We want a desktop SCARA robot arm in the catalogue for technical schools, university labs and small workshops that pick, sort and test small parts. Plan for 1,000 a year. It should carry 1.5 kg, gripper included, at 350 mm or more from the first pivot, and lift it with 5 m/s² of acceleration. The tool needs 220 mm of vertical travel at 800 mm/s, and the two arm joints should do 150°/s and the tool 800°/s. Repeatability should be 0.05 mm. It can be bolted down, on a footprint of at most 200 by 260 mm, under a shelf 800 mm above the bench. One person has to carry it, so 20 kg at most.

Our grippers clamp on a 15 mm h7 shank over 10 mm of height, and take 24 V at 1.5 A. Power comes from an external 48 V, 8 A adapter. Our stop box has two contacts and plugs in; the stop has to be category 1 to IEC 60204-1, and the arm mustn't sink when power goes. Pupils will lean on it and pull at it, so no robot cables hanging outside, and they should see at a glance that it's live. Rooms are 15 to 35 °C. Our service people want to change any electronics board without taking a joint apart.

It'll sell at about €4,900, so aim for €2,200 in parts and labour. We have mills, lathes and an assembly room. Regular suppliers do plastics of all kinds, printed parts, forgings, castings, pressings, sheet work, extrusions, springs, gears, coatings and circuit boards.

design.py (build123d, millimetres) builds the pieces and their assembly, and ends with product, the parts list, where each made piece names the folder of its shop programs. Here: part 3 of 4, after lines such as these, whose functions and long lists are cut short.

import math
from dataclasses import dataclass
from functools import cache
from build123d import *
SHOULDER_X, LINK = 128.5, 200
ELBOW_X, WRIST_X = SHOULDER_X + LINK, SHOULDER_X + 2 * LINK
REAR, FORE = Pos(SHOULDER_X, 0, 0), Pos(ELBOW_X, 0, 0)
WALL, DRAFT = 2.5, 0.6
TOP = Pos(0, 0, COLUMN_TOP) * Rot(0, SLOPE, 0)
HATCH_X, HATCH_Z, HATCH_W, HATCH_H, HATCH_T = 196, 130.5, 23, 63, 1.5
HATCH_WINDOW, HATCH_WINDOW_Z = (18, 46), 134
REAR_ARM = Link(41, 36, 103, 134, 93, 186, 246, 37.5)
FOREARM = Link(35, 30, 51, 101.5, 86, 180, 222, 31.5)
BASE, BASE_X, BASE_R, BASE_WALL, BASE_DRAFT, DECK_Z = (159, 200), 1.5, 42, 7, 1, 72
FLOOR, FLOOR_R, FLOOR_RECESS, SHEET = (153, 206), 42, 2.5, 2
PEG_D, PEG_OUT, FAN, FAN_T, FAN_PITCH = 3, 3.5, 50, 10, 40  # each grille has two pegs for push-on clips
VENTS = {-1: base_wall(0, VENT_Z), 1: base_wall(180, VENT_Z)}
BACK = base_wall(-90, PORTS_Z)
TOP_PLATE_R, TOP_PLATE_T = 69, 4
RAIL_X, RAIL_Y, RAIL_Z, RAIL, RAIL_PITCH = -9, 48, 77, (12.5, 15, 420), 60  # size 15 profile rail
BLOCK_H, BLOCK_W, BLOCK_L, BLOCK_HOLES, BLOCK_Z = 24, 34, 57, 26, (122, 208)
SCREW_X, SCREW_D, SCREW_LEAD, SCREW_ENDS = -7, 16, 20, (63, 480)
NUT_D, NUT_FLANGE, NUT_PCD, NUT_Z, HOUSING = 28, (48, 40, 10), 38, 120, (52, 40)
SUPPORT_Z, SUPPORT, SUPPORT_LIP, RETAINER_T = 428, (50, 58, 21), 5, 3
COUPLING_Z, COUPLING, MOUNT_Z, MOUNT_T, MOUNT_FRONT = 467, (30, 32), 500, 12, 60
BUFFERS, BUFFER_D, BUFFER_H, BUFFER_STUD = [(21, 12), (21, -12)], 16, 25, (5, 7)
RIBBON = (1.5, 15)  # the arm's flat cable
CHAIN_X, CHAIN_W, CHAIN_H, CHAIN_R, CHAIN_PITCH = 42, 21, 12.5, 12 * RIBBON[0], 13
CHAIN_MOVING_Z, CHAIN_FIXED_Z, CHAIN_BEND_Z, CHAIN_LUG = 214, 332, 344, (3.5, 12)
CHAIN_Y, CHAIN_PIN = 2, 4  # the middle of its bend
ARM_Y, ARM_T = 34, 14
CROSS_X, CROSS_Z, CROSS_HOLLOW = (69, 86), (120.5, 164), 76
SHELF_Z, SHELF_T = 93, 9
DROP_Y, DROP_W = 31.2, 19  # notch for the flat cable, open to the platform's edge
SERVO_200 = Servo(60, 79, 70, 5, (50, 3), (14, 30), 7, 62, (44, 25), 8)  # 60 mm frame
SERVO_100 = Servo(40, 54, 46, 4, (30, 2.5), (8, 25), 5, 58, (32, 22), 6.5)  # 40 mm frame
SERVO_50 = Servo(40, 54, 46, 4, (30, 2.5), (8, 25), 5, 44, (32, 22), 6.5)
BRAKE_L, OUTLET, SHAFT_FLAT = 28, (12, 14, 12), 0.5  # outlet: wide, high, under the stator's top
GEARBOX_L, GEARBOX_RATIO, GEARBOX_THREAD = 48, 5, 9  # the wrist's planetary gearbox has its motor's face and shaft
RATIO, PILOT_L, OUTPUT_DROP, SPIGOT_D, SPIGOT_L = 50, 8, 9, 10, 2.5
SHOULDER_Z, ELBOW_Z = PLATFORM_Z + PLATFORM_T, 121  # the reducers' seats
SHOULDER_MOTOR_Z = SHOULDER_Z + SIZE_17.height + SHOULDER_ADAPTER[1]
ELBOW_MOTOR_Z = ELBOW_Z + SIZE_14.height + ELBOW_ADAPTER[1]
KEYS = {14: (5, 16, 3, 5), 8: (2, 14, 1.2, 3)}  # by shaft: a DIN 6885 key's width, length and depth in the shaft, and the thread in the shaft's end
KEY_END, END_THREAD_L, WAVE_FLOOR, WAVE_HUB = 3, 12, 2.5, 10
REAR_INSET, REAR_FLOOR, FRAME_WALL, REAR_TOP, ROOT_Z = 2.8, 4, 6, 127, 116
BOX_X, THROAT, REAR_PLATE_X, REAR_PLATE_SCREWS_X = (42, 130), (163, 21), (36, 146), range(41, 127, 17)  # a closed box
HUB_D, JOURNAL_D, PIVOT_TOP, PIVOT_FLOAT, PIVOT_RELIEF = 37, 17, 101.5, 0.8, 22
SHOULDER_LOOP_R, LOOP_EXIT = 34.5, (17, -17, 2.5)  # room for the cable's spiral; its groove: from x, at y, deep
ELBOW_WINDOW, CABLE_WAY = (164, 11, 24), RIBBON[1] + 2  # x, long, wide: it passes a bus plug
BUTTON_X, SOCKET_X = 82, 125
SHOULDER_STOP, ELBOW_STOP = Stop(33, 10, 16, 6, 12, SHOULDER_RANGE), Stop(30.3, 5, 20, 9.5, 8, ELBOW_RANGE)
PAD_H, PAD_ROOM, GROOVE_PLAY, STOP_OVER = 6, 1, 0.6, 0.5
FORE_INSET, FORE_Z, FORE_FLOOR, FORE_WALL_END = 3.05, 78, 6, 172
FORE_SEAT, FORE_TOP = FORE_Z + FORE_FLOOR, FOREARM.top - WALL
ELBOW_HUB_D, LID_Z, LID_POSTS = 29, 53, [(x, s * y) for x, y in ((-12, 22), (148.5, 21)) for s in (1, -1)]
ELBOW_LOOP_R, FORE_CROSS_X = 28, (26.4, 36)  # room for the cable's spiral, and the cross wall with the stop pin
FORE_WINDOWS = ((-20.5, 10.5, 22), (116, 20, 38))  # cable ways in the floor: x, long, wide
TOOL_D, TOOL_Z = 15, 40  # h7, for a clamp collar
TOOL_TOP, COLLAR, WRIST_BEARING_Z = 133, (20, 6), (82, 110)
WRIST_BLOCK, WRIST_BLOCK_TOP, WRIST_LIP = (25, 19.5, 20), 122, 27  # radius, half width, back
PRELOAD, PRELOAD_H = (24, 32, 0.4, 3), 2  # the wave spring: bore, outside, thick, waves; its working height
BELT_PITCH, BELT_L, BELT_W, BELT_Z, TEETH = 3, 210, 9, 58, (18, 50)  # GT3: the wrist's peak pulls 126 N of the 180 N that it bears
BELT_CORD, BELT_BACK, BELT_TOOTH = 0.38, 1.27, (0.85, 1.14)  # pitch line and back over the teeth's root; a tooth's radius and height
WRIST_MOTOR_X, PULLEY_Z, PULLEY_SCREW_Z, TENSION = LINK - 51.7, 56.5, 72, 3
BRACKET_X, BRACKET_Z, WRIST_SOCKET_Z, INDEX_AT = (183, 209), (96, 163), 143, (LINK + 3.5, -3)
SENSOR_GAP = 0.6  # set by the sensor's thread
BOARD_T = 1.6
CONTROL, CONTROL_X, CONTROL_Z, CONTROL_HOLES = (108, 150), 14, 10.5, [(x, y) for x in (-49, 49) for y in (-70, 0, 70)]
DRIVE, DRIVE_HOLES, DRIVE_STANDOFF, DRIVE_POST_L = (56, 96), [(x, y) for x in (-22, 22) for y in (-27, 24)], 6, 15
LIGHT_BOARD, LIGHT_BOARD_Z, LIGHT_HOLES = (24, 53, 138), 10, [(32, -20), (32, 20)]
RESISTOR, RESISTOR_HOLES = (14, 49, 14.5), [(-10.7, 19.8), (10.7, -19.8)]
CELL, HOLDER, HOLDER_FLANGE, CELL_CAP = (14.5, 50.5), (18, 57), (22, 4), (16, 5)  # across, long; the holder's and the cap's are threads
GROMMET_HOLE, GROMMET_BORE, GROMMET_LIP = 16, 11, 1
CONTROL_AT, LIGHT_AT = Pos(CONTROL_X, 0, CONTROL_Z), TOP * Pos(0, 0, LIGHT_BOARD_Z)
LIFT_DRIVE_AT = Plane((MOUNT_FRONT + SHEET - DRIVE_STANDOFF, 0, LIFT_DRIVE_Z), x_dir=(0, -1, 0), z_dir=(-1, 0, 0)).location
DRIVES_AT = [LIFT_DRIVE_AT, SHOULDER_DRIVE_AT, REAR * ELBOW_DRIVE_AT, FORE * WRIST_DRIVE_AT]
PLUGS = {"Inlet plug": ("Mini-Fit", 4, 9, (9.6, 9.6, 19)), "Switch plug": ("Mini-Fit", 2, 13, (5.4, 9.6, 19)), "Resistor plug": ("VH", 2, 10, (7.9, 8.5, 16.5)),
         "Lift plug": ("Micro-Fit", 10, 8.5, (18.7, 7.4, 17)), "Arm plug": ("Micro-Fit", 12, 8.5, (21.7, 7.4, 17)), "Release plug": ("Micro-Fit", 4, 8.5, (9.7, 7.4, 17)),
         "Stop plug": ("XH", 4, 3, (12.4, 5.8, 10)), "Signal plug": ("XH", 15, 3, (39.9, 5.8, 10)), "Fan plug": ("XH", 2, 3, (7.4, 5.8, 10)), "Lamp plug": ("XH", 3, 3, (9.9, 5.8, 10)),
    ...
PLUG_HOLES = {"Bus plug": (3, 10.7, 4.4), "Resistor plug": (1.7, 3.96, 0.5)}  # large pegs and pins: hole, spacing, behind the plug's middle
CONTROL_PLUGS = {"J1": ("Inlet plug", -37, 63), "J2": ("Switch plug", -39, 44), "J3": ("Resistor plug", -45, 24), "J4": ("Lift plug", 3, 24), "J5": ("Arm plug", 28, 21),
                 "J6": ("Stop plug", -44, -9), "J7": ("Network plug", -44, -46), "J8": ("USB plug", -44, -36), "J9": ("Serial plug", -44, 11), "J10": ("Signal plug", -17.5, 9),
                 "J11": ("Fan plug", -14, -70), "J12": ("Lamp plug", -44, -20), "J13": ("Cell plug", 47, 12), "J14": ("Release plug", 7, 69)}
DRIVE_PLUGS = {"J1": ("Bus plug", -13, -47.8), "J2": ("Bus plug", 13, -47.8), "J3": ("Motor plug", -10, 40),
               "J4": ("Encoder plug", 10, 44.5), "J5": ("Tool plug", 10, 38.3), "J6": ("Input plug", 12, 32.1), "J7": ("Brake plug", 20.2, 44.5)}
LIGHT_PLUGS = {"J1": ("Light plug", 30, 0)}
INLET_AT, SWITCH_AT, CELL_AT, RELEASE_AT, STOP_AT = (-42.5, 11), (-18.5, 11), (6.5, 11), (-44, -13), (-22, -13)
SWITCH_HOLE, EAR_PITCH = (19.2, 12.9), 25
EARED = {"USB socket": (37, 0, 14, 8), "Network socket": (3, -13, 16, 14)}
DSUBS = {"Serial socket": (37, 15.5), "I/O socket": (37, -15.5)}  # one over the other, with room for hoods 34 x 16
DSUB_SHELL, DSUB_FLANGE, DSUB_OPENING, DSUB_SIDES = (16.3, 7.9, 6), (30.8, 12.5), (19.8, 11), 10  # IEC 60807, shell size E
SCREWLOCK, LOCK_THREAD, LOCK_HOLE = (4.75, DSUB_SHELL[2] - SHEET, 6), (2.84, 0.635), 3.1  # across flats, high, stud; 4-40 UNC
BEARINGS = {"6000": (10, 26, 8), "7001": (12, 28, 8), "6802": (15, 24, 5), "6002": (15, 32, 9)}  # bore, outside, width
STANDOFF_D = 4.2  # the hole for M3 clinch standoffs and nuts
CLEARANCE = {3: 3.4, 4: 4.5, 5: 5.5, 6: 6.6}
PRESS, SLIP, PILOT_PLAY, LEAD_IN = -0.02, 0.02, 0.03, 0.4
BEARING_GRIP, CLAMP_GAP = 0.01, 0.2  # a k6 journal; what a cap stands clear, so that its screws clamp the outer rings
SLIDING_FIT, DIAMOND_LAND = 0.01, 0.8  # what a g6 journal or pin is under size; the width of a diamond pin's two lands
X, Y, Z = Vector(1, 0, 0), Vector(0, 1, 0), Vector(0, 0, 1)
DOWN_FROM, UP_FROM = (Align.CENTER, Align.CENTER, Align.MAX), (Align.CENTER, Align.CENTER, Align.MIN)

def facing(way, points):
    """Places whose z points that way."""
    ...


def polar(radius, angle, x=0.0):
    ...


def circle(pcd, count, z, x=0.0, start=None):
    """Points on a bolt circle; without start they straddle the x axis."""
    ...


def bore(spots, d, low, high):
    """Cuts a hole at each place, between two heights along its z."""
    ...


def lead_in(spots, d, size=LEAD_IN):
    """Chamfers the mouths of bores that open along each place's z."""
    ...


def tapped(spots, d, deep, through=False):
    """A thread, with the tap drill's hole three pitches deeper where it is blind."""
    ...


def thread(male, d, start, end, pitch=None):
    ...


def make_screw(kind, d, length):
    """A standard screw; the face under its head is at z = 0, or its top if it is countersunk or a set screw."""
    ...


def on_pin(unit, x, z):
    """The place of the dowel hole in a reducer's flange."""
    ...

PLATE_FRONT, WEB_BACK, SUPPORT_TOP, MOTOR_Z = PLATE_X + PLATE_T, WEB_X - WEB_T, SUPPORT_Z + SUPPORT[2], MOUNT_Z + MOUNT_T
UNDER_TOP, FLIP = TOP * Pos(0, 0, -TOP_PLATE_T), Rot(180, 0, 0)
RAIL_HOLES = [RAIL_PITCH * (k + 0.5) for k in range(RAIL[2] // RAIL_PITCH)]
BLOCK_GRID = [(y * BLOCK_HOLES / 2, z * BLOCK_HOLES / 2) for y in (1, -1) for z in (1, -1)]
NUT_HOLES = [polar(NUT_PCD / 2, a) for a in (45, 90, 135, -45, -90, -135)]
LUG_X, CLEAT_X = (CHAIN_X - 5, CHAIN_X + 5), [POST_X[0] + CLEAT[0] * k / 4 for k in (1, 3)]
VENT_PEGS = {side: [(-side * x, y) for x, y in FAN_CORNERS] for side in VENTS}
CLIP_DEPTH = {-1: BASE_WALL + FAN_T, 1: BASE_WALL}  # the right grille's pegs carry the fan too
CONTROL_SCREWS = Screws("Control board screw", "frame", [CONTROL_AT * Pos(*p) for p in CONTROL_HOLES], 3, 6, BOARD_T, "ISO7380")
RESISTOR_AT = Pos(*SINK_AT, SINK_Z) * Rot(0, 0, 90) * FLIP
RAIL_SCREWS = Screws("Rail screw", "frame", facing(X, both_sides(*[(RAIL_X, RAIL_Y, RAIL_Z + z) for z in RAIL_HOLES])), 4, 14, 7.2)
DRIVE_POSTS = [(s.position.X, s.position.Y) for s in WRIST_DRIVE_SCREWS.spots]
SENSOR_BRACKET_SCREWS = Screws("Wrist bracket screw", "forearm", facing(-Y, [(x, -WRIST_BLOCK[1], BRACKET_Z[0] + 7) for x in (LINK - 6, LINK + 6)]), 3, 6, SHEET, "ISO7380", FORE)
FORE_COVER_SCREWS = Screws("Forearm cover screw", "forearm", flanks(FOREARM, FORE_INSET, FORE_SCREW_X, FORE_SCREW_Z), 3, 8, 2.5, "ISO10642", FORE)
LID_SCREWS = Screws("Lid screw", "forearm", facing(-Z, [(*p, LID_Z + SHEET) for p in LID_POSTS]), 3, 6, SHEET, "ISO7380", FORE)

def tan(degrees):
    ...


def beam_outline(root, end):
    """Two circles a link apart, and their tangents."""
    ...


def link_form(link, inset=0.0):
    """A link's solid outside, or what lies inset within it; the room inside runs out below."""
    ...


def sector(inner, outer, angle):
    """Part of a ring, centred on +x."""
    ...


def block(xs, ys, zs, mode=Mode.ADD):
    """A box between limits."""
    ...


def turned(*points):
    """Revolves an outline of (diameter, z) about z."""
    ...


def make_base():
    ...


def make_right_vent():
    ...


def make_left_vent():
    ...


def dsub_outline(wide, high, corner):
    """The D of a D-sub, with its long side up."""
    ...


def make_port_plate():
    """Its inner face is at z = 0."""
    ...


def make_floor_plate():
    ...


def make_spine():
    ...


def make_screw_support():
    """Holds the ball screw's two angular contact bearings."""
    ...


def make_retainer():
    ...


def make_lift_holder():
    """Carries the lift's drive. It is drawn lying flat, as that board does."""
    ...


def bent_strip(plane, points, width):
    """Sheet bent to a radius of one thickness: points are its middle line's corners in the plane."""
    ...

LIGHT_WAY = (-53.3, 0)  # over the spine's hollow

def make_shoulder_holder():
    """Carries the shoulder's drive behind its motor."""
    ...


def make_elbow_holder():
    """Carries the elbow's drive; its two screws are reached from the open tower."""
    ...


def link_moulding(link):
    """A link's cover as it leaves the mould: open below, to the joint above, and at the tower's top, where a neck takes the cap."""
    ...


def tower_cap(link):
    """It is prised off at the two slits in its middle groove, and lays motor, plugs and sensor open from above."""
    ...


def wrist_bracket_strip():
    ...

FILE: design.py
def make_wrist_bracket():
    """Holds the tool socket behind the hatch, and the index sensor over the shaft."""
    with BuildPart() as bracket:
        bent_strip(*wrist_bracket_strip())
        SENSOR_BRACKET_SCREWS.clear()
        bore(facing(-Y, [(HATCH_X, -WRIST_BLOCK[1], WRIST_SOCKET_Z)]), 8.2, 0, SHEET)
        tapped([Pos(*INDEX_AT, BRACKET_Z[1])], 5, SHEET, through=True)
    return bracket.part


def make_fore_cover():
    with BuildPart() as cover:
        add(link_moulding(FOREARM))
        FORE_COVER_SCREWS.clear()
    return cover.part


def make_fore_cap():
    return tower_cap(FOREARM)


def make_lid():
    with BuildPart() as lid:
        extrude(Pos(0, 0, LID_Z) * beam_outline(FOREARM.root - WALL - 0.4, FOREARM.end - WALL - 0.4), amount=SHEET, dir=Z)
        bore([Pos(LINK, 0, LID_Z)], TOOL_D + 1, 0, SHEET)
        LID_SCREWS.clear()
    return lid.part


def flank_y(x, z):
    """How far the forearm's -y side stands from its middle."""
    return FOREARM.root - x * (FOREARM.root - FOREARM.end) / LINK - (z - FOREARM.bottom) * tan(DRAFT)


HOOK_W, HOOK_T, BARB, LATCH_W = 14.6, 1.2, 0.5, 7
HOOK_SPAN = (HATCH_X - HOOK_W / 2, HATCH_X + HOOK_W / 2)
HOOKS = [(HATCH_WINDOW_Z + s * (HATCH_WINDOW[1] / 2 - 0.1), s) for s in (1, -1)]  # the outer face, and the way the barb points


def catch_y(z):
    """Where a hook's barb lies behind the cover's wall."""
    return WALL + 0.25 - flank_y(HOOK_SPAN[1], z)


def make_hatch():
    """A curved plate with a raised door, a latch opening, a thumb dimple and two hooks."""
    latch_z = HOOKS[1][0] + HOOK_T
    with BuildPart() as hatch:
        for thick, size, z in ((HATCH_T, (HATCH_W, HATCH_H), HATCH_Z), (HATCH_T + 0.4, (HATCH_W - 2.4, 49), HATCH_Z + 5.8)):
            with BuildSketch(Plane.XZ, mode=Mode.PRIVATE) as outline:
                with Locations((HATCH_X, z)):
                    RectangleRounded(*size, 4 - (HATCH_W - size[0]) / 2)
            add(extrude(Plane.XZ * outline.sketch_local, amount=FOREARM.root, mode=Mode.PRIVATE) & link_form(FOREARM, -thick))
        add(link_form(FOREARM), mode=Mode.SUBTRACT)
        latch = (HATCH_X - LATCH_W / 2, HATCH_X + LATCH_W / 2)
        block(latch, (-FOREARM.root, 0), (latch_z, latch_z + 6.5), Mode.SUBTRACT)
        block(latch, (-FOREARM.root, -flank_y(HATCH_X, latch_z) - HATCH_T + 0.4), (latch_z - 9.5, latch_z - 2.5), Mode.SUBTRACT)
        for z, way in HOOKS:
            root, catch = -flank_y(HATCH_X, z) - 0.8, catch_y(z)
            with BuildSketch(Plane.YZ.offset(HOOK_SPAN[0])):
                ramp = BARB * (way < 0)  # the lower hook lets go at 45 degrees
                Polygon((root, z), (catch, z), (catch + ramp, z + way * BARB), (catch + 2, z - way * 0.1), (catch + 2, z - way * (HOOK_T - 0.15)), (root, z - way * HOOK_T), align=None)
            extrude(amount=HOOK_W, dir=X)
    return hatch.part


# ================================================================ boards
def bare_board(outline, holes, plugs):
    with BuildPart() as board:
        extrude(outline, amount=BOARD_T, dir=Z)
        bore([Pos(*p) for p in holes], 3.2, 0, BOARD_T)
        for name, x, y in plugs.values():
            if name in PLUG_HOLES:
                d, pitch, behind = PLUG_HOLES[name]
                bore([Pos(x + s * pitch / 2, y + behind) for s in (1, -1)], d, 0, BOARD_T)
    return board.part


def make_control_board():
    return bare_board(Rectangle(*CONTROL), CONTROL_HOLES, CONTROL_PLUGS)


def make_drive_board():
    return bare_board(Rectangle(*DRIVE), DRIVE_HOLES, DRIVE_PLUGS)


def make_light_board():
    return bare_board(sector(*LIGHT_BOARD), LIGHT_HOLES, LIGHT_PLUGS)


def ring(inner, outer, low, high):
    with Locations((0, 0, low)):
        Cylinder(outer / 2, high - low, align=UP_FROM)
    if inner:
        bore([Pos(0, 0, low)], inner, 0, high - low)


@cache
def make_ring(inner, outer, high):
    """A washer, standoff or bearing ring, standing on z = 0."""
    with BuildPart() as part:
        ring(inner, outer, 0, high)
    return part.part


@cache
def make_insert(length):
    """An M3 heat-set insert; its mouth is at z = 0."""
    with BuildPart() as insert:
        ring(3, 4, -length, 0)
    return insert.part


def make_bearing_ring(size, outer):
    d, big, wide = BEARINGS[size]
    middle = d + 0.32 * (big - d)
    return make_ring(middle + 0.1, big, wide) if outer else make_ring(d, middle, wide)


@cache
def make_dowel(d, length):
    with BuildPart() as pin:
        Cylinder(d / 2, length, align=UP_FROM)
        chamfer(pin.edges().filter_by(GeomType.CIRCLE), d / 10)
    return pin.part


@cache
def make_diamond_pin(d, length):
    """A round shank, and a head that is ground away to two lands on its y axis."""
    head = (d - SLIDING_FIT) / 2
    land = Vector(DIAMOND_LAND / 2, math.sqrt(head**2 - (DIAMOND_LAND / 2) ** 2))
    with BuildPart() as pin:
        turned((0, 0), (0.8 * d, 0), (d, d / 10), (d, length / 2), (2 * head, length / 2), (2 * head, length - LEAD_IN), (2 * (head - LEAD_IN), length), (0, length))
        with BuildSketch(Plane.XY.offset(length / 2)):
            Rectangle(2 * d, 2 * d)
            waist = land.X + land.Y * tan(30)
            tip = waist / tan(30)
            Polygon((waist, 0), (0, tip), (-waist, 0), (0, -tip), align=None, mode=Mode.SUBTRACT)
        extrude(amount=length / 2, mode=Mode.SUBTRACT)
    return pin.part


@cache
def make_nut(d, across, high):
    with BuildPart() as nut:
        with BuildSketch():
            RegularPolygon(across / 2, 6, major_radius=False)
            Circle(d / 2, mode=Mode.SUBTRACT)
        extrude(amount=high)
    return nut.part


def make_locknut(d, outer, high):
    """A slotted bearing nut with a locking insert; its neck bears on the inner ring."""
    with BuildPart() as nut:
        turned((d, 0), (d + 4.5, 0), (d + 4.5, 1), (outer, 1.5), (outer, high), (d, high))
        with Locations((0, 0, high)), PolarLocations(outer / 2, 4):
            Box(3, 3, 2 * high - 4, mode=Mode.SUBTRACT)
    return nut.part


@cache
def make_hex_post(length):
    """An M3 spacer: the stud points up from z = 0."""
    with BuildPart() as post:
        with BuildSketch():
            RegularPolygon(2.75, 6, major_radius=False)
        extrude(amount=-length)
        Cylinder(1.5, 5.5, align=UP_FROM)
        bore([Pos(0, 0, -length)], 3, 0, 8)
    return post.part


def hex_post_threads(length):
    return [thread(True, 3, (0, 0, 0), (0, 0, 5.5)), thread(False, 3, (0, 0, -length), (0, 0, 8 - length))]


def rail_section(play=0.0):
    high, wide, _ = RAIL
    with BuildSketch() as section:
        Rectangle(high + play, wide + 2 * play, align=(Align.MIN, Align.CENTER))
        with Locations((8.5, wide / 2 + 0.5), (8.5, -wide / 2 - 0.5)):
            Circle(2.2 - play, mode=Mode.SUBTRACT)
    return section.sketch


@cache
def make_rail():
    with BuildPart() as rail:
        extrude(rail_section(), amount=RAIL[2], dir=Z)
        holes = facing(X, [(0, 0, z) for z in RAIL_HOLES])
        bore(holes, CLEARANCE[4], 0, RAIL[0])
        bore(holes, 7.5, RAIL_SCREWS.grip, RAIL[0])
    return rail.part


@cache
def make_guide_block():
    with BuildPart() as guide:
        block((4.5, BLOCK_H), (-BLOCK_W / 2, BLOCK_W / 2), (-20, 20))
        block((4.5, BLOCK_H - 1), (0.5 - BLOCK_W / 2, BLOCK_W / 2 - 0.5), (-BLOCK_L / 2, BLOCK_L / 2))  # end caps with wipers
        extrude(rail_section(0.03), amount=BLOCK_L, both=True, mode=Mode.SUBTRACT)
        bore(facing(X, [(BLOCK_H, *p) for p in BLOCK_GRID]), 4, -6, 0)
    return guide.part


SUPPORT_BEARING_Z = SUPPORT_Z + SUPPORT_LIP
SCREW_THREAD = (12, 1, SUPPORT_TOP, SUPPORT_TOP + 14)


def make_ball_screw():
    low, high = SCREW_ENDS
    foot, fixed = low + BEARINGS["6000"][2], SUPPORT_BEARING_Z
    with BuildPart() as screw:
        turned((0, low), (9.4, low), (10 + BEARING_GRIP, low + 0.3), (10 + BEARING_GRIP, foot), (14, foot), (14, foot + 3), (SCREW_D, foot + 4), (SCREW_D, fixed), (12, fixed),
               (12, SCREW_THREAD[3]), (10, SCREW_THREAD[3]), (10, high - 0.5), (9, high), (0, high))
    return screw.part


def make_ball_nut():
    across, flats, thick = NUT_FLANGE
    with BuildPart() as nut:
        with BuildSketch():
            Circle(across / 2)
            Rectangle(flats, across, mode=Mode.INTERSECT)
        extrude(amount=-thick)
        Cylinder((NUT_D - PILOT_PLAY) / 2, HOUSING[1] + 4, align=UP_FROM)
        bore([Pos()], SCREW_D + 0.06, -thick, HOUSING[1] + 4)
        bore([Pos(*p) for p in NUT_HOLES], CLEARANCE[5], -thick, 0)
    return nut.part


def make_coupling():
    """A clamp coupling: a slit hub at each end, and a disc pack between."""
    d, long = COUPLING
    with BuildPart() as coupling:
        turned((10, 0), (d, 0), (d, 12), (d - 4, 12), (d - 4, long - 12), (d, long - 12), (d, long), (14, long), (14, 14), (10, 14))
        for z in (0, long - 11):
            block((0, d), (-0.5, 0.5), (z, z + 11), Mode.SUBTRACT)
            bore(facing(Y, [(10.5, 0, z + 5.5)]), 6, 5, d)
            add(Plane((10.5, 5, z + 5.5), z_dir=Y).location * make_screw("ISO4762", 3, 10))
    return coupling.part


@cache
def make_buffer():
    with BuildPart() as buffer:
        Cylinder(BUFFER_D / 2, BUFFER_H, align=UP_FROM)
        fillet(buffer.edges().sort_by(Axis.Z)[-1], 2)
        Cylinder(BUFFER_STUD[0] / 2, BUFFER_STUD[1], align=DOWN_FROM)
    return buffer.part


@cache
def make_clip():
    """A push-on clip: a dished spring washer whose teeth bite the peg."""
    with BuildPart() as clip:
        turned((PEG_D - 0.04, 1), (7, 0), (9.5, 0), (9.5, 0.25), (7, 0.25), (PEG_D - 0.04, 1.25))
    return clip.part


@cache
def make_oring(seal):
    with BuildPart() as oring:
        Torus((seal.bore + seal.cord) / 2, seal.cord / 2)
    return oring.part

def make_wave_spring():
    """It stands on z = 0, and is drawn a tenth into each face that it presses on."""
    (inner, outer, thick, waves), steps = PRELOAD, 12
    rise = (PRELOAD_H + 0.2 - thick) / 2
    with BuildPart() as wave:
        for k in range(steps + 1):
            with BuildSketch(Plane(Rot(0, 0, 360 * k / (steps * waves)) * Plane.XZ.location)):
                with Locations(((inner + outer) / 4, PRELOAD_H / 2 + rise * math.cos(2 * math.pi * k / steps))):
                    Rectangle((outer - inner) / 2 - 0.2, thick)
        loft()
    with BuildPart() as spring:
        with PolarLocations(0, waves):
            add(wave.part)
    return spring.part


def servo_section(servo, relieved):
    with BuildSketch() as section:
        Rectangle(servo.frame, servo.frame)
        Circle(servo.corner / 2, mode=Mode.INTERSECT)
        with PolarLocations(servo.pcd / 2, 4, 45):
            Circle(servo.screw + 0.25 if relieved else CLEARANCE[servo.screw] / 2, mode=Mode.SUBTRACT)
    return section.sketch


def make_stator(servo):
    """The motor's housing with its winding, both end shields, and an outlet on each side for the power and encoder leads."""
    wide, high, under = OUTLET
    with BuildPart() as stator:
        extrude(servo_section(servo, False), amount=servo.flange)
        extrude(servo_section(servo, True), amount=servo.length)
        with Locations((0, 0, servo.length - under)):
            Box(wide, servo.frame + 2 * servo.outlet, high, align=DOWN_FROM)
        Cylinder((servo.pilot[0] - PILOT_PLAY) / 2, servo.pilot[1], align=DOWN_FROM)
        bore([Pos()], servo.shaft[0] + 0.06, -servo.pilot[1], servo.length)
        bore([Pos()], servo.frame / 2 + 1, servo.flange + 5, servo.length - 7)
    return stator.part


def key_outline(d, end):
    """A shaft's key, seen from -y; the shaft ends at that height."""
    wide, long, deep, _ = KEYS[d]
    with BuildSketch(Plane.XZ.offset(d / 2 - deep)) as outline, Locations((0, end + KEY_END + long / 2)):
        SlotOverall(long, wide, rotation=90)
    return outline.sketch


def make_key(servo):
    d, out = servo.shaft
    with BuildPart() as key:
        extrude(key_outline(d, -out), amount=KEYS[d][0], dir=-Y)
    return key.part


def make_rotor(servo, brake=0, keyed=False):
    """A keyed shaft has a tapped end; the others are plain, for a clamp."""
    d, out = servo.shaft
    low, high, tail = servo.flange + 6, servo.length - 8, servo.length + brake + 8
    with BuildPart() as rotor:
        turned((0, -out), (d - 1, -out), (d, 0.5 - out), (d, low), (servo.frame / 2, low), (servo.frame / 2, high), (d, high), (d, tail), (0, tail))
        if keyed:
            extrude(key_outline(d, -out), amount=d, dir=-Y, mode=Mode.SUBTRACT)
            bore([Pos(0, 0, -out)], KEYS[d][3], 0, END_THREAD_L)
    return rotor.part


def end_thread(servo):
    d, out = servo.shaft
    return [thread(False, KEYS[d][3], (0, 0, -out), (0, 0, END_THREAD_L - out))]


def make_brake():
    with BuildPart() as brake:
        extrude(servo_section(SERVO_200, True), amount=BRAKE_L)
        bore([Pos()], SERVO_200.shaft[0] + 0.4, 0, BRAKE_L)
    return brake.part


def make_encoder(servo):
    """The encoder under its cap."""
    d, high = servo.encoder
    with BuildPart() as encoder:
        Cylinder(d / 2, high, align=UP_FROM)
        fillet(encoder.edges().sort_by(Axis.Z)[-1], 2)
        bore([Pos()], servo.shaft[0] + 1, 0, 9)
    return encoder.part


GEARBOX_BORE, GEARBOX_CARRIER, GEARBOX_CLAMP_Z = 26, (12, 20), 38
GEARBOX_HOLES = [(p, way) for z, way in ((0, Z), (GEARBOX_L, -Z)) for p in circle(SERVO_50.pcd, 4, z)]


def make_gearbox():
    """The case with its ring gear; a hole in its side leads to the input's clamp screw."""
    (pilot, deep), top = SERVO_50.pilot, [Pos(0, 0, GEARBOX_L)]
    with BuildPart() as case:
        with BuildSketch():
            Rectangle(SERVO_50.frame, SERVO_50.frame)
            Circle(SERVO_50.corner / 2, mode=Mode.INTERSECT)
        extrude(amount=GEARBOX_L)
        Cylinder((pilot - PILOT_PLAY) / 2, deep, align=DOWN_FROM)
        bore([Pos()], SERVO_50.shaft[0] + 0.06, -deep, GEARBOX_L)
        bore(top, GEARBOX_BORE, GEARBOX_CARRIER[0] - 0.05 - GEARBOX_L, 0)
        bore(top, pilot, -deep - 0.5, 0)
        for p, way in GEARBOX_HOLES:
            bore(facing(way, [p]), SERVO_50.screw, 0, GEARBOX_THREAD)
        bore(facing(Y, [(7, 0, GEARBOX_CLAMP_Z)]), 5, 0, SERVO_50.frame)
    return case.part


def make_gearbox_output():
    """The planet carrier and its shaft."""
    (d, out), (low, high) = SERVO_50.shaft, GEARBOX_CARRIER
    with BuildPart() as output:
        turned((0, -out), (d - 1, -out), (d, 0.5 - out), (d, low), (GEARBOX_BORE - 1, low), (GEARBOX_BORE - 1, high), (0, high))
        block((-d, d), (-d, SHAFT_FLAT - d / 2), (-out, -SERVO_50.pilot[1] - 3), Mode.SUBTRACT)
    return output.part


def make_gearbox_input():
    """The sun gear's slit hub, which clamps the motor's shaft."""
    (d, out), low, top = SERVO_50.shaft, GEARBOX_CARRIER[1] + 0.1, GEARBOX_CLAMP_Z + 5
    with BuildPart() as hub:
        turned((0, low), (22, low), (22, top), (d, top), (d, GEARBOX_L - out - 0.5), (0, GEARBOX_L - out - 0.5))
        block((0, GEARBOX_BORE), (-0.5, 0.5), (top - 10, top), Mode.SUBTRACT)
        bore(facing(Y, [(7, 0, GEARBOX_CLAMP_Z)]), 6, 3, GEARBOX_BORE)
        add(Plane((7, 3, GEARBOX_CLAMP_Z), z_dir=Y).location * make_screw("ISO4762", 3, 8))
    return hub.part


def make_output_bearing(unit):
    """The crossed roller bearing's outer ring, with the pilot and the lip seal."""
    with BuildPart() as outer:
        turned((unit.output + 0.06, -PILOT_L), (unit.pilot - 1, -PILOT_L), (unit.pilot - PILOT_PLAY, 0.5 - PILOT_L), (unit.pilot - PILOT_PLAY, 0), (unit.outer, 0),
               (unit.outer, 7), (unit.cup + 0.6, 7), (unit.cup + 0.6, -3.03), (unit.output + 0.06, -3.03))
        bore(facing(Z, circle(unit.pcd, 8, 0)), CLEARANCE[3], 0, 7)
        bore(facing(Z, on_pin(unit, 0, 0)), 3 + SLIP, 0, 7)
    return outer.part


def make_circular_spline(unit):
    with BuildPart() as spline:
        turned((unit.cup + 0.1, 7), (unit.outer, 7), (unit.outer, unit.height), (unit.pilot - 2, unit.height), (unit.pilot - 2, unit.height - 2), (unit.cup + 0.1, unit.height - 2))
        bore(facing(Z, circle(unit.pcd, 8, 0)), CLEARANCE[3], 7, unit.height)
        bore(facing(Z, on_pin(unit, 0, 0)), 3 + SLIP, 7, unit.height)
    return spline.part


def make_flexspline(unit):
    """The thin cup, on the bearing's inner ring, which is the output flange."""
    top, face = unit.height - 2.5, -OUTPUT_DROP
    with BuildPart() as cup:
        turned((SPIGOT_D, face), (unit.output, face), (unit.output, -3), (unit.cup, -3), (unit.cup, top), (unit.cup - 1.6, top), (unit.cup - 1.6, 1), (SPIGOT_D, 1))
        bore(facing(Z, circle(unit.output_pcd, 6, face)), unit.output_screw, 0, 8)
        bore([Pos(unit.output_pcd / 2, 0, face)], unit.output_screw + SLIP, 0, 6)
        lead_in(facing(-Z, [(0, 0, face)]), SPIGOT_D)
    return cup.part


def output_threads(unit):
    return [thread(False, unit.output_screw, (x, y, z), (x, y, z + 8)) for x, y, z in circle(unit.output_pcd, 6, -OUTPUT_DROP)]


def make_wave_generator(unit, seat):
    """Its keyed bore ends in a floor at the height seat, which sets it level with the teeth."""
    (wide, _, deep, screw), low, high, top = KEYS[unit.bore], unit.height - 9, unit.height - 2.5, unit.height + WAVE_HUB
    with BuildPart() as wave:
        turned((CLEARANCE[screw], seat - WAVE_FLOOR), (unit.hub, seat - WAVE_FLOOR), (unit.hub, low), (unit.cup - 1.7, low), (unit.cup - 1.7, high), (unit.hub, high), (unit.hub, top),
               (unit.bore + 1, top), (unit.bore, top - 0.5), (unit.bore, seat), (CLEARANCE[screw], seat))
        block((-(wide + SLIP) / 2, (wide + SLIP) / 2), (deep - wide - unit.bore / 2 - 0.3, 0), (seat + 1, top), Mode.SUBTRACT)
    return wave.part


def hub_thread(d, inner, outer, z):
    return [thread(False, d, (0, -outer / 2, z), (0, -inner / 2, z))]


def pulley_r(teeth):
    return teeth * BELT_PITCH / (2 * math.pi) - BELT_CORD


PULLEY_HUBS = (20, 28)


def make_pulley(teeth, d, hub):
    """A GT3 pulley; the small one has a flange."""
    with BuildPart() as pulley:
        with BuildSketch(Plane.XY.offset(PULLEY_Z)):
            Circle(pulley_r(teeth))
            with PolarLocations(pulley_r(teeth) + BELT_TOOTH[0] - BELT_TOOTH[1], teeth):
                Circle(BELT_TOOTH[0] + 0.05, mode=Mode.SUBTRACT)
        extrude(amount=BELT_W + 3)
        ring(0, hub, BELT_Z + BELT_W + 1, WRIST_BEARING_Z[0] - COLLAR[1])
        if hub > 2 * pulley_r(teeth):
            ring(0, hub, PULLEY_Z, PULLEY_Z + 1)
        bore([Pos()], d, PULLEY_Z, FORE_Z)
        bore(facing(-Y, [(0, 0, PULLEY_SCREW_Z)]), 3 if d < TOOL_D else 4, 0, hub)
    return pulley.part


def make_belt():
    """Its teeth are drawn on the free spans; on the pulleys they lie in the grooves."""
    small, big = (pulley_r(t) for t in TEETH)
    span = LINK - WRIST_MOTOR_X
    turn = math.degrees(math.acos((small - big) / span))
    with BuildPart() as belt:
        with BuildSketch(Plane.XY.offset(BELT_Z)):
            for back, mode in ((BELT_BACK, Mode.ADD), (0.02, Mode.SUBTRACT)):
                a, b = Vector(*polar(small + back, turn, WRIST_MOTOR_X)), Vector(*polar(big + back, turn, LINK))
                with BuildLine():
                    ThreePointArc(a, (WRIST_MOTOR_X - small - back, 0), (a.X, -a.Y))
                    Line((a.X, -a.Y), (b.X, -b.Y))
                    ThreePointArc((b.X, -b.Y), (LINK + big + back, 0), b)
                    Line(b, a)
                make_face(mode=mode)
            first = a + Vector(*polar(BELT_TOOTH[0] - BELT_TOOTH[1], turn))
            teeth = [first + (b - a).normalized() * BELT_PITCH * k for k in range(2, int((b - a).length / BELT_PITCH) - 2)]
            with Locations(*[(p.X, s * p.Y) for p in teeth for s in (1, -1)]):
                Circle(BELT_TOOTH[0])
        extrude(amount=BELT_W)
    return belt.part


def make_energy_chain():
    """Side plates and cross bars of its links, as they hang with the lift down."""
    half, fixed, moving = CHAIN_H / 2, CHAIN_Y - CHAIN_R, CHAIN_Y + CHAIN_R
    with BuildLine() as way:
        Line((moving, CHAIN_MOVING_Z), (moving, CHAIN_BEND_Z))
        ThreePointArc((moving, CHAIN_BEND_Z), (CHAIN_Y, CHAIN_BEND_Z + CHAIN_R), (fixed, CHAIN_BEND_Z))
        Line((fixed, CHAIN_BEND_Z), (fixed, CHAIN_FIXED_Z))
    path = way.wire()
    count = round(path.length / CHAIN_PITCH)
    spots = [(CHAIN_PIN + (path.length - 2 * CHAIN_PIN) * k / count) / path.length for k in range(count + 1)]
    links = [Pos(path @ t) * Rot(0, 0, math.degrees(math.atan2((path % t).Y, (path % t).X))) for t in spots]
    with BuildPart() as chain:
        for x in (CHAIN_X - CHAIN_W / 2, CHAIN_X + CHAIN_W / 2 - 1.5):
            with BuildSketch(Plane.YZ.offset(x)):
                trace(path, line_width=CHAIN_H)
                with Locations(*links):
                    Circle(1.5, mode=Mode.SUBTRACT)
            extrude(amount=1.5)
        with BuildSketch(Plane.YZ.offset(CHAIN_X - CHAIN_W / 2)):
            with Locations(*links), Locations((0, half - 0.9), (0, 0.9 - half)):
                Rectangle(4.5, 1.4)
        extrude(amount=CHAIN_W)
    return chain.part


@cache
def make_chain_end():
    """The chain's end bracket: it is screwed on at y = 0, and the last link hangs on its two pins."""
    lug, long = CHAIN_LUG
    with BuildPart() as end:
        block((-CHAIN_W / 2, CHAIN_W / 2), (-CHAIN_H, 0), (-long, 0))
        block((2 - CHAIN_W / 2, CHAIN_W / 2 - 2), (-CHAIN_H, -lug), (-long, 0), Mode.SUBTRACT)
        for side in (1, -1):
            block((side * (CHAIN_W / 2 - 2.6), side * (CHAIN_W / 2 - 1.6)), (2.2 - CHAIN_H, -2.2), (-long, 2 * CHAIN_PIN))
            with Locations(*facing(X * side, [(side * (CHAIN_W / 2 - 2), -CHAIN_H / 2, CHAIN_PIN)])):
                Cylinder(1.48, 2, align=UP_FROM)
        bore(facing(Y, [(x - CHAIN_X, 0, -long / 2) for x in LUG_X]), 3, -lug, 0)
    return end.part


@cache
def make_sensor(d, length):
    """An inductive switch in a threaded barrel; it looks down from z = 0."""
    with BuildPart() as sensor:
        Cylinder(d / 2, length, align=UP_FROM)
        chamfer(sensor.edges().filter_by(GeomType.CIRCLE), 0.4)
    return sensor.part


def make_fan():
    with BuildPart() as fan:
        with BuildSketch():
            RectangleRounded(FAN, FAN, 4)
            Circle(FAN / 2 - 1.5, mode=Mode.SUBTRACT)
            Circle(11)
            with GridLocations(FAN_PITCH, FAN_PITCH, 2, 2):
                Circle(CLEARANCE[3] / 2, mode=Mode.SUBTRACT)
        extrude(amount=FAN_T)
        with Locations((0, 0, 0.75)), PolarLocations(17, 4, 45):
            Box(14, 2, 1.5)
        with Locations((0, 0, 5.8)), PolarLocations(16, 7):
            Box(12, 10, 0.8, rotation=(35, 0, 0))
    return fan.part


def make_grommet(wall):
    """For a wall that thick, which lies above z = 0."""
    lip, rim = GROMMET_LIP, GROMMET_HOLE + 2 * GROMMET_LIP
    with BuildPart() as grommet:
        turned((GROMMET_BORE, -lip), (rim, -lip), (rim, 0), (GROMMET_HOLE, 0), (GROMMET_HOLE, wall), (rim, wall), (rim, wall + lip), (GROMMET_BORE, wall + lip))
    return grommet.part


CELL_END = HOLDER_FLANGE[1] - CELL_CAP[1]  # where the cap meets the cell


def make_cell():
    with BuildPart() as cell:
        turned((0, 0), (CELL[0], 0), (CELL[0], CELL[1] - 1.3), (5, CELL[1] - 1.3), (5, CELL[1]), (0, CELL[1]))
    return cell.part


def make_cell_holder():
    """A tube that opens outside the panel, whose face is at z = 0."""
    (d, long), (flange, high), room, floor = HOLDER, HOLDER_FLANGE, CELL[0] + 0.4, CELL_END - CELL[1]
    with BuildPart() as holder:
        turned((0, -long), (d - 1, -long), (d - 1, -9), (d, -9), (d, 0), (flange, 0), (flange, high), (CELL_CAP[0], high), (CELL_CAP[0], CELL_END - 1.5), (room, CELL_END - 1.5),
               (room, floor), (0, floor))
    return holder.part


def make_cell_cap():
    """A coin turns it."""
    (flange, high), d = HOLDER_FLANGE, CELL_CAP[0]
    with BuildPart() as cap:
        turned((0, CELL_END), (d, CELL_END), (d, high), (flange - 1, high), (flange - 2, high + 2), (0, high + 2))
        block((-7, 7), (-1.1, 1.1), (high, high + 2), Mode.SUBTRACT)
    return cap.part


def make_resistor():
    """Its thermal cut-out lies on its back, and is wired in series with it."""
    with BuildPart() as resistor:
        Box(*RESISTOR, align=UP_FROM)
        chamfer(resistor.edges().filter_by(Axis.Y).group_by(Axis.Z)[-1], 3)
        block((-3.5, 3.5), (-10, 10), (RESISTOR[2], RESISTOR[2] + 4))
        for x, y in RESISTOR_HOLES:
            block((0, x + math.copysign(3.5, x)), (y - 4.7, y + 4.7), (0, 2))
        bore([Pos(*p) for p in RESISTOR_HOLES], CLEARANCE[3], 0, 2)
    return resistor.part


def make_round_socket(d, flange, high, behind, pins):
    """A keyed circular socket; the panel's face is at z = 0."""
    with BuildPart() as body:
        turned((0, -behind), (d - 2, -behind), (d - 2, -9), (d, -9), (d, 0), (flange, 0), (flange, high), (d - 2, high), (d - 2, -2), (0, -2))
        block((d / 2 - 2, d / 2 - 0.5), (-0.6, 0.6), (-2, high))
        with Locations((0, 0, -2)), PolarLocations(d / 2 - 3.2 + (d < 10), pins, 180 / pins):
            Cylinder(0.45, high + 1, align=UP_FROM)
    return body.part


def barrel_thread(d):
    return [thread(True, d, (0, 0, 0), (0, 0, -9), 1)]


def make_eared_socket(wide, high):
    """A panel socket with two tapped ears; the panel's inner face is at z = 0."""
    with BuildPart() as body:
        with BuildSketch():
            RectangleRounded(EAR_PITCH + 6, max(high, 9) + 2, 2)
        extrude(amount=-5)
        block((-wide / 2, wide / 2), (-high / 2, high / 2), (-16, 0))
        with BuildSketch():
            RectangleRounded(wide, high, 1)
        extrude(amount=SHEET + 0.5)
        block((1 - wide / 2, wide / 2 - 1), (1 - high / 2, high / 2 - 1), (-4, SHEET + 0.5), Mode.SUBTRACT)
        bore([Pos(s * EAR_PITCH / 2, 0) for s in (1, -1)], 3, -5, 0)
    return body.part


def make_dsub():
    """A D-sub socket with tapped ears; the panel's inner face is at z = 0."""
    wide, high, out = DSUB_SHELL
    with BuildPart() as body:
        with BuildSketch():
            RectangleRounded(*DSUB_FLANGE, 2)
        extrude(amount=-5)
        extrude(dsub_outline(*DSUB_OPENING, 2.5), amount=16, dir=-Z)
        extrude(dsub_outline(wide, high, 2.5), amount=out, dir=Z)
        extrude(Pos(0, 0, out) * dsub_outline(wide - 1, high - 1, 2), amount=0.5, dir=-Z, mode=Mode.SUBTRACT)
        bore([Pos(s * EAR_PITCH / 2, 0) for s in (1, -1)], LOCK_THREAD[0], -5, 0)
    return body.part


@cache
def make_screwlock():
    """Its stud holds the socket to the panel, and its head takes the plug's thumbscrew; the panel's face is at z = 0."""
    (across, high, stud), d = SCREWLOCK, LOCK_THREAD[0]
    with BuildPart() as lock:
        with BuildSketch():
            RegularPolygon(across / 2, 6, major_radius=False, rotation=30)
        extrude(amount=high)
        Cylinder(d / 2, stud, align=DOWN_FROM)
        bore([Pos(0, 0, high)], d, 0.7 - high, 0)
    return lock.part


def make_rocker():
    with BuildPart() as rocker:
        block((-10.5, 10.5), (-7.5, 7.5), (0, 2))
        block((-9.5, 9.5), (-6.35, 6.35), (-11, 0))
        for side in (1, -1):
            block((side * 3.1, side * 3.9), (-2.4, 2.4), (-17, -11))
            with BuildSketch(Plane.XZ):  # a spring catch at each end
                Polygon(*[(side * x, z) for x, z in ((9.4, -SHEET - 0.1), (10.1, -SHEET - 0.1), (9.4, -8))][::side], align=None)
            extrude(amount=3, both=True)
        with BuildSketch(Plane.XZ):
            Polygon((-8, 2), (8, 2), (8, 5), (0, 3), (-8, 2.5), align=None)
        extrude(amount=5, both=True)
    return rocker.part


def make_button_body():
    with BuildPart() as body:
        turned((0, -15), (10, -15), (10, -9), (12, -9), (12, 0), (16, 0), (12.5, 4), (0, 4))
    return body.part


def make_button_cap():
    with BuildPart() as cap:
        with BuildSketch(Plane.XZ):
            with BuildLine():
                Polyline((0, 7.5), (0, 4), (6, 4))
                TangentArc((0, 7.5), (6, 4), tangent=(1, 0))
            make_face()
        revolve(axis=Axis.Z)
    return cap.part


@cache
def make_plug(name):
    """A keyed header with its plug in it, standing on a board."""
    long, wide, high = PLUGS[name][3]
    with BuildPart() as plug:
        Box(long, wide, high, align=UP_FROM)
        if wide > high:
            block((-1.7, 1.7), (-wide / 4, wide / 4), (high, high + 1))
        else:
            block((-1.7, 1.7), (wide / 2, wide / 2 + 1.2), (high / 2, high - 1))
    return plug.part


# ================================================================ places
LIFT_MOTOR = Pos(SCREW_X, 0, MOTOR_Z)
SHOULDER_UNIT, SHOULDER_MOTOR = Pos(SHOULDER_X, 0, SHOULDER_Z), Pos(SHOULDER_X, 0, SHOULDER_MOTOR_Z)
ELBOW_UNIT, ELBOW_MOTOR = Pos(ELBOW_X, 0, ELBOW_Z), Pos(ELBOW_X, 0, ELBOW_MOTOR_Z)
WRIST, GEARBOX = Pos(WRIST_X, 0, 0), FORE * Pos(WRIST_MOTOR_X, 0, FORE_SEAT)
WRIST_MOTOR = GEARBOX * Pos(0, 0, GEARBOX_L)
LIFT_ENCODER = LIFT_MOTOR * Pos(0, 0, SERVO_200.length + BRAKE_L)
SHOULDER_ENCODER, ELBOW_ENCODER, WRIST_ENCODER = (at * Pos(0, 0, s.length) for at, s in ((SHOULDER_MOTOR, SERVO_200), (ELBOW_MOTOR, SERVO_100), (WRIST_MOTOR, SERVO_50)))
PORT_PLATE, FAN_AT = BACK * Pos(0, 0, -SHEET), VENTS[-1] * Pos(0, 0, -BASE_WALL) * FLIP
HOLDER_AT, RELEASE_BUTTON = BACK * Pos(*CELL_AT), BACK * Pos(*RELEASE_AT)
BUTTON_AT, ARM_SOCKET_AT = (REAR * Pos(x, 0, REAR_ARM.bottom) * FLIP for x in (BUTTON_X, SOCKET_X))
WRIST_SOCKET_AT = FORE * facing(-Y, [(HATCH_X, -WRIST_BLOCK[1] - SHEET, WRIST_SOCKET_Z)])[0]
SHOULDER_PADS = [Pos(*polar(SHOULDER_STOP.radius, a, SHOULDER_X), SHELF_Z + SHELF_T - PAD_H) for a in SHOULDER_STOP.pads()]
ELBOW_PADS = [Pos(*polar(ELBOW_STOP.radius, a, ELBOW_X), REAR_ARM.bottom) for a in ELBOW_STOP.pads()]
INDEX_SENSOR = FORE * Pos(*INDEX_AT, TOOL_TOP + SENSOR_GAP)
BOARDS = [("Control board-1", CONTROL_AT, CONTROL_PLUGS), *[(f"Drive board-{k + 1}", at, DRIVE_PLUGS) for k, at in enumerate(DRIVES_AT)], ("Light board-1", LIGHT_AT, LIGHT_PLUGS)]
# every plug: its kind, its board and its place
PLUGGED = [(name, board, at * Pos(x, y, BOARD_T) * Rot(0, 0, -90 * (name == "Light plug"))) for board, at, plugs in BOARDS for name, x, y in plugs.values()]


def plugs(kind):
    return [at * make_plug(kind) for name, _, at in PLUGGED if name == kind]


def plugs_on(board):
    return [f"{name}-{[p[0] for p in PLUGGED[:k + 1]].count(name)}" for k, (name, on, _) in enumerate(PLUGGED) if on == board]


MOTOR_LEADS, ENCODER_LEAD, LIFT_BUS, POWER_LEAD, LEAD, WIRE, CORE, FLAT = (7, 6, 5.5, 5.5), 5, 6, 4, 3, 2, 1.2, RIBBON[0]
SHOULDER_SPIRAL, ELBOW_SPIRAL = (DROP_Y + 1.4, HUB_D / 2 + 1, 2.5), (ELBOW_LOOP_R - 2.4, ELBOW_HUB_D / 2 + 1, 4)  # radii, turns


def run(body, d, *corners):
    """Points and directions along straight runs, joined by bends of just over three diameters."""
    points = [Vector(p) for p in corners]
    ways = [(b - a).normalized() for a, b in zip(points, points[1:])]
    found = [(points[0], ways[0])]
    for corner, before, after in zip(points[1:], ways, ways[1:]):
        reach = 3.05 * d * tan(before.get_angle(after) / 2)
        found += [(corner - before * reach, before), (corner + after * reach, after)]
    found.append((points[-1], ways[-1]))
    kept = [p for k, p in enumerate(found) if k == 0 or (p[0] - found[k - 1][0]).dot(p[1]) > 0.5]
    return [[body, [round(v, 2) for v in at], [round(v, 3) for v in way]] for at, way in kept]


def spiral(body, x, z, outer, inner, turns, start):
    """The flat cable stands on edge, and winds in toward a hub like a clock's spring."""
    count = round(8 * turns)
    return [[body, [*(round(v, 2) for v in polar(outer + (inner - outer) * k / count, start + 45 * k, x)), z],
             [*(round(v, 3) for v in polar(1, start + 45 * k + 90)), 0]] for k in range(1, count + 1)]


def at(place, x=0.0, y=0.0, z=0.0):
    return tuple((place * Pos(x, y, z)).position)


def on(place, *points):
    return [at(place, *p) for p in points]


def mouth(board, plug, out):
    """A point so far before a plug, and the point where its lead enters it."""
    name, x, y = plug
    _, wide, high = PLUGS[name][3]
    return on(board, *[(x, y - wide / 2 - s, BOARD_T + high / 2) if wide > high else (x, y, BOARD_T + high + s) for s in (out, 0)])


def to_control(ref, out):
    return mouth(CONTROL_AT, CONTROL_PLUGS[ref], out)


def to_drive(k, ref, out):
    return mouth(DRIVES_AT[k], DRIVE_PLUGS[ref], out)


def bus_cables():
    """One round cable and the brake's release pair to the lift's drive, and a flat cable in three lengths from drive to drive along the arm."""
    fixed, moving = CHAIN_Y - CHAIN_R, CHAIN_Y + CHAIN_R
    lift = run("frame", LIFT_BUS, *to_control("J4", 21)[::-1], (56.5, -8, 50), (56.5, -8, 494), (50.7, -13, 512), to_drive(0, "J2", 0)[1])
    release = run("frame", LEAD, *[Vector(p) - 5 * X for p in to_control("J4", 14)[::-1]], (56.5, -3, 43), (56.5, -3, 494), (47, -10, 512), (35, -24, 530), (35, -24, 600), *to_drive(0, "J7", 13))
    chain = run("frame", FLAT, *to_control("J5", 8)[::-1], (CHAIN_X, fixed, 37), (CHAIN_X, fixed, CHAIN_BEND_Z))
    chain += [["frame", [CHAIN_X, CHAIN_Y, CHAIN_BEND_Z + CHAIN_R], [0, 1, 0]], ["frame", [CHAIN_X, moving, CHAIN_BEND_Z], [0, 0, -1]]]
    x, z = to_drive(1, "J2", 0)[1][0], CROSS_Z[1] + 2
    chain += run("carriage", FLAT, (CHAIN_X, moving, CHAIN_MOVING_Z), (CHAIN_X, moving, 192), (CHAIN_X, ARM_Y, 180), (CHAIN_X, ARM_Y, z), (x, ARM_Y, z), *to_drive(1, "J2", 14.5))
    (r, _, _), level, (start, y, deep) = SHOULDER_SPIRAL, ROOT_Z + RIBBON[1] / 2 + 0.3, LOOP_EXIT
    shoulder = run("carriage", FLAT, *to_drive(1, "J1", 25.5)[::-1], (x, 20, 155), *on(REAR, (-16, r + 1, 155), (0, r, 155), (0, r, level), (-6, r - 0.6, level)))[:-1]
    shoulder += spiral("rear arm", SHOULDER_X, level, *SHOULDER_SPIRAL, 90)
    floor = ROOT_Z - deep + 1
    shoulder += run("rear arm", FLAT, *on(REAR, (3, -SHOULDER_SPIRAL[1], level), (9, -SHOULDER_SPIRAL[1], level), (start + 4, y, floor), (BOX_X[1] - 30, y, floor), (BOX_X[1], -13, floor)),
                    *to_drive(2, "J1", 21))[1:]
    (r, hub, _), level, under = ELBOW_SPIRAL, FORE_SEAT + RIBBON[1] / 2 + 0.3, REAR_ARM.bottom + PAD_H / 2
    window, low = FORE_WINDOWS[0][0], to_drive(3, "J1", 0)[1][2]
    elbow = run("rear arm", FLAT, *to_drive(2, "J2", 5)[::-1], *on(REAR, (ELBOW_WINDOW[0], 0, 118), (ELBOW_WINDOW[0], 0, under), (LINK - r, 0, under), (LINK - r, 0, level), (LINK - r + 0.6, -6, level)))[:-1]
    elbow += spiral("forearm", ELBOW_X, level, *ELBOW_SPIRAL, 180)[:-1]
    elbow += run("forearm", FLAT, *on(FORE, (-12.5, 9.8, level), (window + 1, 3, level), (window + 1, 0, low)), *to_drive(3, "J1", 12))[1:]
    return [(LIFT_BUS, lift), (LEAD, release), *[(FLAT, points) for points in (chain, shoulder, elbow)]]


def motor_leads():
    """Each motor has a power lead and a screened encoder lead, from the outlets in its sides to its own drive."""
    def lead(k, ref, side, motor, servo, out, *way):
        d = MOTOR_LEADS[k] if ref == "J3" else ENCODER_LEAD
        outlet = (0, side * (servo.frame + servo.outlet) / 2, servo.length - OUTLET[2])
        corners = on(motor, outlet, *[(x, side * y if y else outlet[1], z) for x, y, z in way])
        return d, run(("frame", "carriage", "rear arm", "forearm")[k], d, *corners, *to_drive(k, ref, out))

    return [lead(0, "J3", 1, LIFT_MOTOR, SERVO_200, 10, (0, 0, 108)), lead(0, "J4", -1, LIFT_MOTOR, SERVO_200, 19, (0, 0, 112.5)),
            lead(1, "J3", -1, SHOULDER_MOTOR, SERVO_200, 10, (0, 0, 58), (10, 0, 96.5)), lead(1, "J4", 1, SHOULDER_MOTOR, SERVO_200, 14, (0, 0, 66), (-9, 0, 101)),
            lead(2, "J3", -1, ELBOW_MOTOR, SERVO_100, 7, (0, 0, 80)), lead(2, "J4", 1, ELBOW_MOTOR, SERVO_100, 15, (0, 0, 84.5)),
            lead(3, "J3", 1, WRIST_MOTOR, SERVO_50, 12, (0, 0, 40), (6, 22, 77), (-24.5, 3.2, 77), (-24.5, 3.2, 20)),
            lead(3, "J4", -1, WRIST_MOTOR, SERVO_50, 26, (0, 0, 40), (6, 22, 77), (-24.5, 3.2, 77), (-24.5, 3.2, 20))]


def tool_leads():
    """Teach button and arm socket go to the elbow's drive, tool socket and index sensor to the wrist's."""
    button = run("rear arm", WIRE, at(BUTTON_AT, 5, 0, -13), *on(REAR, (96, 0, 116), (112, 3, 123), (169, 3, 124), (169, 3, 190)), *to_drive(2, "J6", 7))
    socket = run("rear arm", LEAD, at(ARM_SOCKET_AT, 5, 0, -13), *on(REAR, (140, 0, 116), (152, -1.5, 124), (167, -1.5, 124), (167, -1.5, 195), (174, 4, 215)), *to_drive(2, "J5", 12))
    tool = run("forearm", LEAD, *on(WRIST_SOCKET_AT, (0, 0, -12), (0, 0, -22)), *on(FORE, (179, 0.5, 143), (171, -23, 128), (128, -23, 128)), *to_drive(3, "J5", 32))
    index = run("forearm", WIRE, *on(INDEX_SENSOR, (0, 0, 30), (0, 0, 38)), *on(FORE, (178, -3, 171.6), (175, -23, 120), (128, -23, 120)), *to_drive(3, "J6", 28))
    return [(WIRE, button), (LEAD, socket), (LEAD, tool), (WIRE, index)]

def base_leads():
    """From the ports, the resistor, the fan, the cell and the light to the control board."""
    def lead(port, ref, d, out, *way):
        return d, run("frame", d, at(port), at(port, z=-6), *way, *to_control(ref, out))

    usb, network, serial, signals = (PORT_PLATE * Pos(x, y, -16) for x, y, *_ in (*EARED.values(), *DSUBS.values()))
    found = [lead(BACK * Pos(*INLET_AT, -18), "J1", POWER_LEAD, 19), lead(BACK * Pos(*SWITCH_AT, -17), "J2", POWER_LEAD, 19), lead(BACK * Pos(*STOP_AT, -15), "J6", LEAD, 12),
             lead(RELEASE_BUTTON * Pos(0, 0, -15), "J14", LEAD, 12, (-44, 76, 38)), lead(usb, "J8", LEAD, 19), lead(serial, "J9", WIRE, 8, (-48, -24, 32), (-48, 3, 28)),
             lead(signals, "J10", POWER_LEAD, 14, (-40, -29, 28), (-14, -27, 36)), lead(network, "J7", LEAD, 13, (-44, -16, 22), (-44, -44, 33))]
    for side, way in ((-1, [(0, -38, 8)]), (1, [(0, 34, 8), (-12, 34, 24), (-12, -40, 24)])):
        corners = on(RESISTOR_AT, (0, side * RESISTOR[1] / 2, 8), *way)
        found.append((WIRE, run("frame", WIRE, *corners, *[(x + side * 2, y, z) for x, y, z in to_control("J3", 12)])))
    fan, cell = [at(FAN_AT, z=FAN_T), *to_control("J11", 15)], [*on(HOLDER_AT, (0, 0, -HOLDER[1]), (0, 0, -HOLDER[1] - 8)), *to_control("J13", 12)]
    found += [(CORE, run("frame", CORE, *[Vector(p) + apart * side for p in corners])) for corners, apart in ((fan, X), (cell, (X - Y) * 0.8)) for side in (1, -1)]
    (x, y), light = LIGHT_WAY, at(LIGHT_AT, LIGHT_PLUGS["J1"][1] - PLUGS["Light plug"][3][1] / 2, 0, BOARD_T + 3)
    rise = [(x, y + 9, 36), (x, y + 9, 80), (x, y, 120), (x, y, 620)]
    found.append((LEAD, run("frame", LEAD, *to_control("J12", 14)[::-1], *rise, *on(TOP, (x, y, -20), (x, y, 11), (-24, -13, 10.6), (-10, -13, 10.6), (6, 0, 14.6)), light)))
    return found


def cables():
    return [{"d": d, "finish": "black rubber", "through": points} for d, points in bus_cables() + motor_leads() + tool_leads() + base_leads()]


if __name__ == "__main__":
    assembly = Compound(children=[
        make_base(),  # Base-1
        VENTS[-1] * make_right_vent(),  # Right vent-1
        VENTS[1] * make_left_vent(),  # Left vent-1
        *[wall * Pos(*p, -CLIP_DEPTH[side]) * FLIP * make_clip() for side, wall in VENTS.items() for p in VENT_PEGS[side]],  # Vent clip
        FAN_AT * make_fan(),  # Fan-1
        PORT_PLATE * make_port_plate(),  # Port plate-1
        BACK * Pos(*INLET_AT) * make_round_socket(16, 19, 3, 18, 4),  # Power inlet-1
        PORT_PLATE * Pos(*INLET_AT, -3) * make_nut(16, 18, 3),  # Inlet nut-1
        BACK * Pos(*STOP_AT) * make_round_socket(12, 15, 3, 15, 4),  # Stop socket-1
        BACK * Pos(*SWITCH_AT) * make_rocker(),  # Power switch-1
        PORT_PLATE * Pos(*EARED["USB socket"][:2]) * make_eared_socket(*EARED["USB socket"][2:]),  # USB socket-1
        PORT_PLATE * Pos(*DSUBS["Serial socket"]) * make_dsub(),  # Serial socket-1
        PORT_PLATE * Pos(*DSUBS["I/O socket"]) * make_dsub(),  # I/O socket-1
        *[BACK * Pos(x + s * EAR_PITCH / 2, y) * make_screwlock() for x, y in DSUBS.values() for s in (1, -1)],  # Screwlock
        PORT_PLATE * Pos(*EARED["Network socket"][:2]) * make_eared_socket(*EARED["Network socket"][2:]),  # Network socket-1
        RELEASE_BUTTON * make_button_body(),  # Release button-1
        RELEASE_BUTTON * make_button_cap(),  # Release button cap-1
        *[p * Pos(0, 0, -wall - 3) * make_nut(12, 14, 3) for p, wall in ((BACK * Pos(*STOP_AT), SHEET), (RELEASE_BUTTON, SHEET), (BUTTON_AT, REAR_FLOOR), (ARM_SOCKET_AT, REAR_FLOOR))],  # Panel nut
        make_floor_plate(),  # Floor plate-1
        *[s * Pos(0, 0, -8) * make_ring(3, STANDOFF_D, 8) for s in CONTROL_SCREWS.spots],  # Control standoff
        CONTROL_AT * make_control_board(),  # Control board-1
        *[p * make_drive_board() for p in DRIVES_AT],  # Drive board
        *[p * Pos(*hole, -DRIVE_STANDOFF) * make_ring(3, STANDOFF_D, DRIVE_STANDOFF) for p in DRIVES_AT[:3] for hole in DRIVE_HOLES],  # Drive standoff
        *[FORE * Pos(*p, FORE_Z) * make_hex_post(DRIVE_POST_L) for p in DRIVE_POSTS],  # Drive post
        LIFT_DRIVE_AT * make_lift_holder(),  # Lift holder-1
        make_shoulder_holder(),  # Shoulder holder-1
        REAR * make_elbow_holder(),  # Elbow holder-1
        LIGHT_AT * make_light_board(),  # Light board-1
        *plugs("Inlet plug"),  # Inlet plug
        *plugs("Switch plug"),  # Switch plug
        *plugs("Resistor plug"),  # Resistor plug
        *plugs("Lift plug"),  # Lift plug
        *plugs("Arm plug"),  # Arm plug
        *plugs("Release plug"),  # Release plug
        *plugs("Stop plug"),  # Stop plug
        *plugs("Signal plug"),  # Signal plug
        *plugs("Fan plug"),  # Fan plug
        *plugs("Lamp plug"),  # Lamp plug
        *plugs("Network plug"),  # Network plug
        *plugs("USB plug"),  # USB plug
        *plugs("Serial plug"),  # Serial plug
        *plugs("Cell plug"),  # Cell plug
        *plugs("Bus plug"),  # Bus plug
        *plugs("Motor plug"),  # Motor plug
        *plugs("Encoder plug"),  # Encoder plug
        *plugs("Tool plug"),  # Tool plug
        *plugs("Input plug"),  # Input plug
        *plugs("Brake plug"),  # Brake plug
        *plugs("Light plug"),  # Light plug
        RESISTOR_AT * make_resistor(),  # Braking resistor-1
        HOLDER_AT * make_cell_holder(),  # Cell holder-1
        HOLDER_AT * Pos(0, 0, -SHEET - 3) * make_nut(HOLDER[0], 21, 3),  # Cell holder nut-1
        HOLDER_AT * Pos(0, 0, CELL_END - CELL[1]) * make_cell(),  # Encoder cell-1
        HOLDER_AT * make_cell_cap(),  # Cell cap-1
        make_spine(),  # Spine-1
        UNDER_TOP * Pos(*LIGHT_WAY) * make_grommet(TOP_PLATE_T),  # Top grommet-1
        *[Pos(RAIL_X, s * RAIL_Y, RAIL_Z) * make_rail() for s in (1, -1)],  # Rail
        *[Pos(RAIL_X, s * RAIL_Y, z) * make_guide_block() for z in BLOCK_Z for s in (1, -1)],  # Guide block
        Pos(SCREW_X, 0, 0) * make_ball_screw(),  # Ball screw-1
        Pos(SCREW_X, 0, NUT_Z) * make_ball_nut(),  # Ball nut-1
        Pos(SCREW_X, 0, SCREW_ENDS[0]) * make_bearing_ring("6000", False),  # Foot bearing inner ring-1
        Pos(SCREW_X, 0, SCREW_ENDS[0]) * make_bearing_ring("6000", True),  # Foot bearing outer ring-1
        make_screw_support(),  # Screw support-1
        *[Pos(SCREW_X, 0, SUPPORT_BEARING_Z + z) * make_bearing_ring("7001", False) for z in (0, BEARINGS["7001"][2])],  # Thrust bearing inner ring
        *[Pos(SCREW_X, 0, SUPPORT_BEARING_Z + z) * make_bearing_ring("7001", True) for z in (0, BEARINGS["7001"][2])],  # Thrust bearing outer ring
        make_retainer(),  # Bearing retainer-1
        Pos(SCREW_X, 0, SUPPORT_TOP) * make_locknut(12, 21, 10),  # Screw locknut-1
        Pos(SCREW_X, 0, COUPLING_Z) * make_coupling(),  # Coupling-1
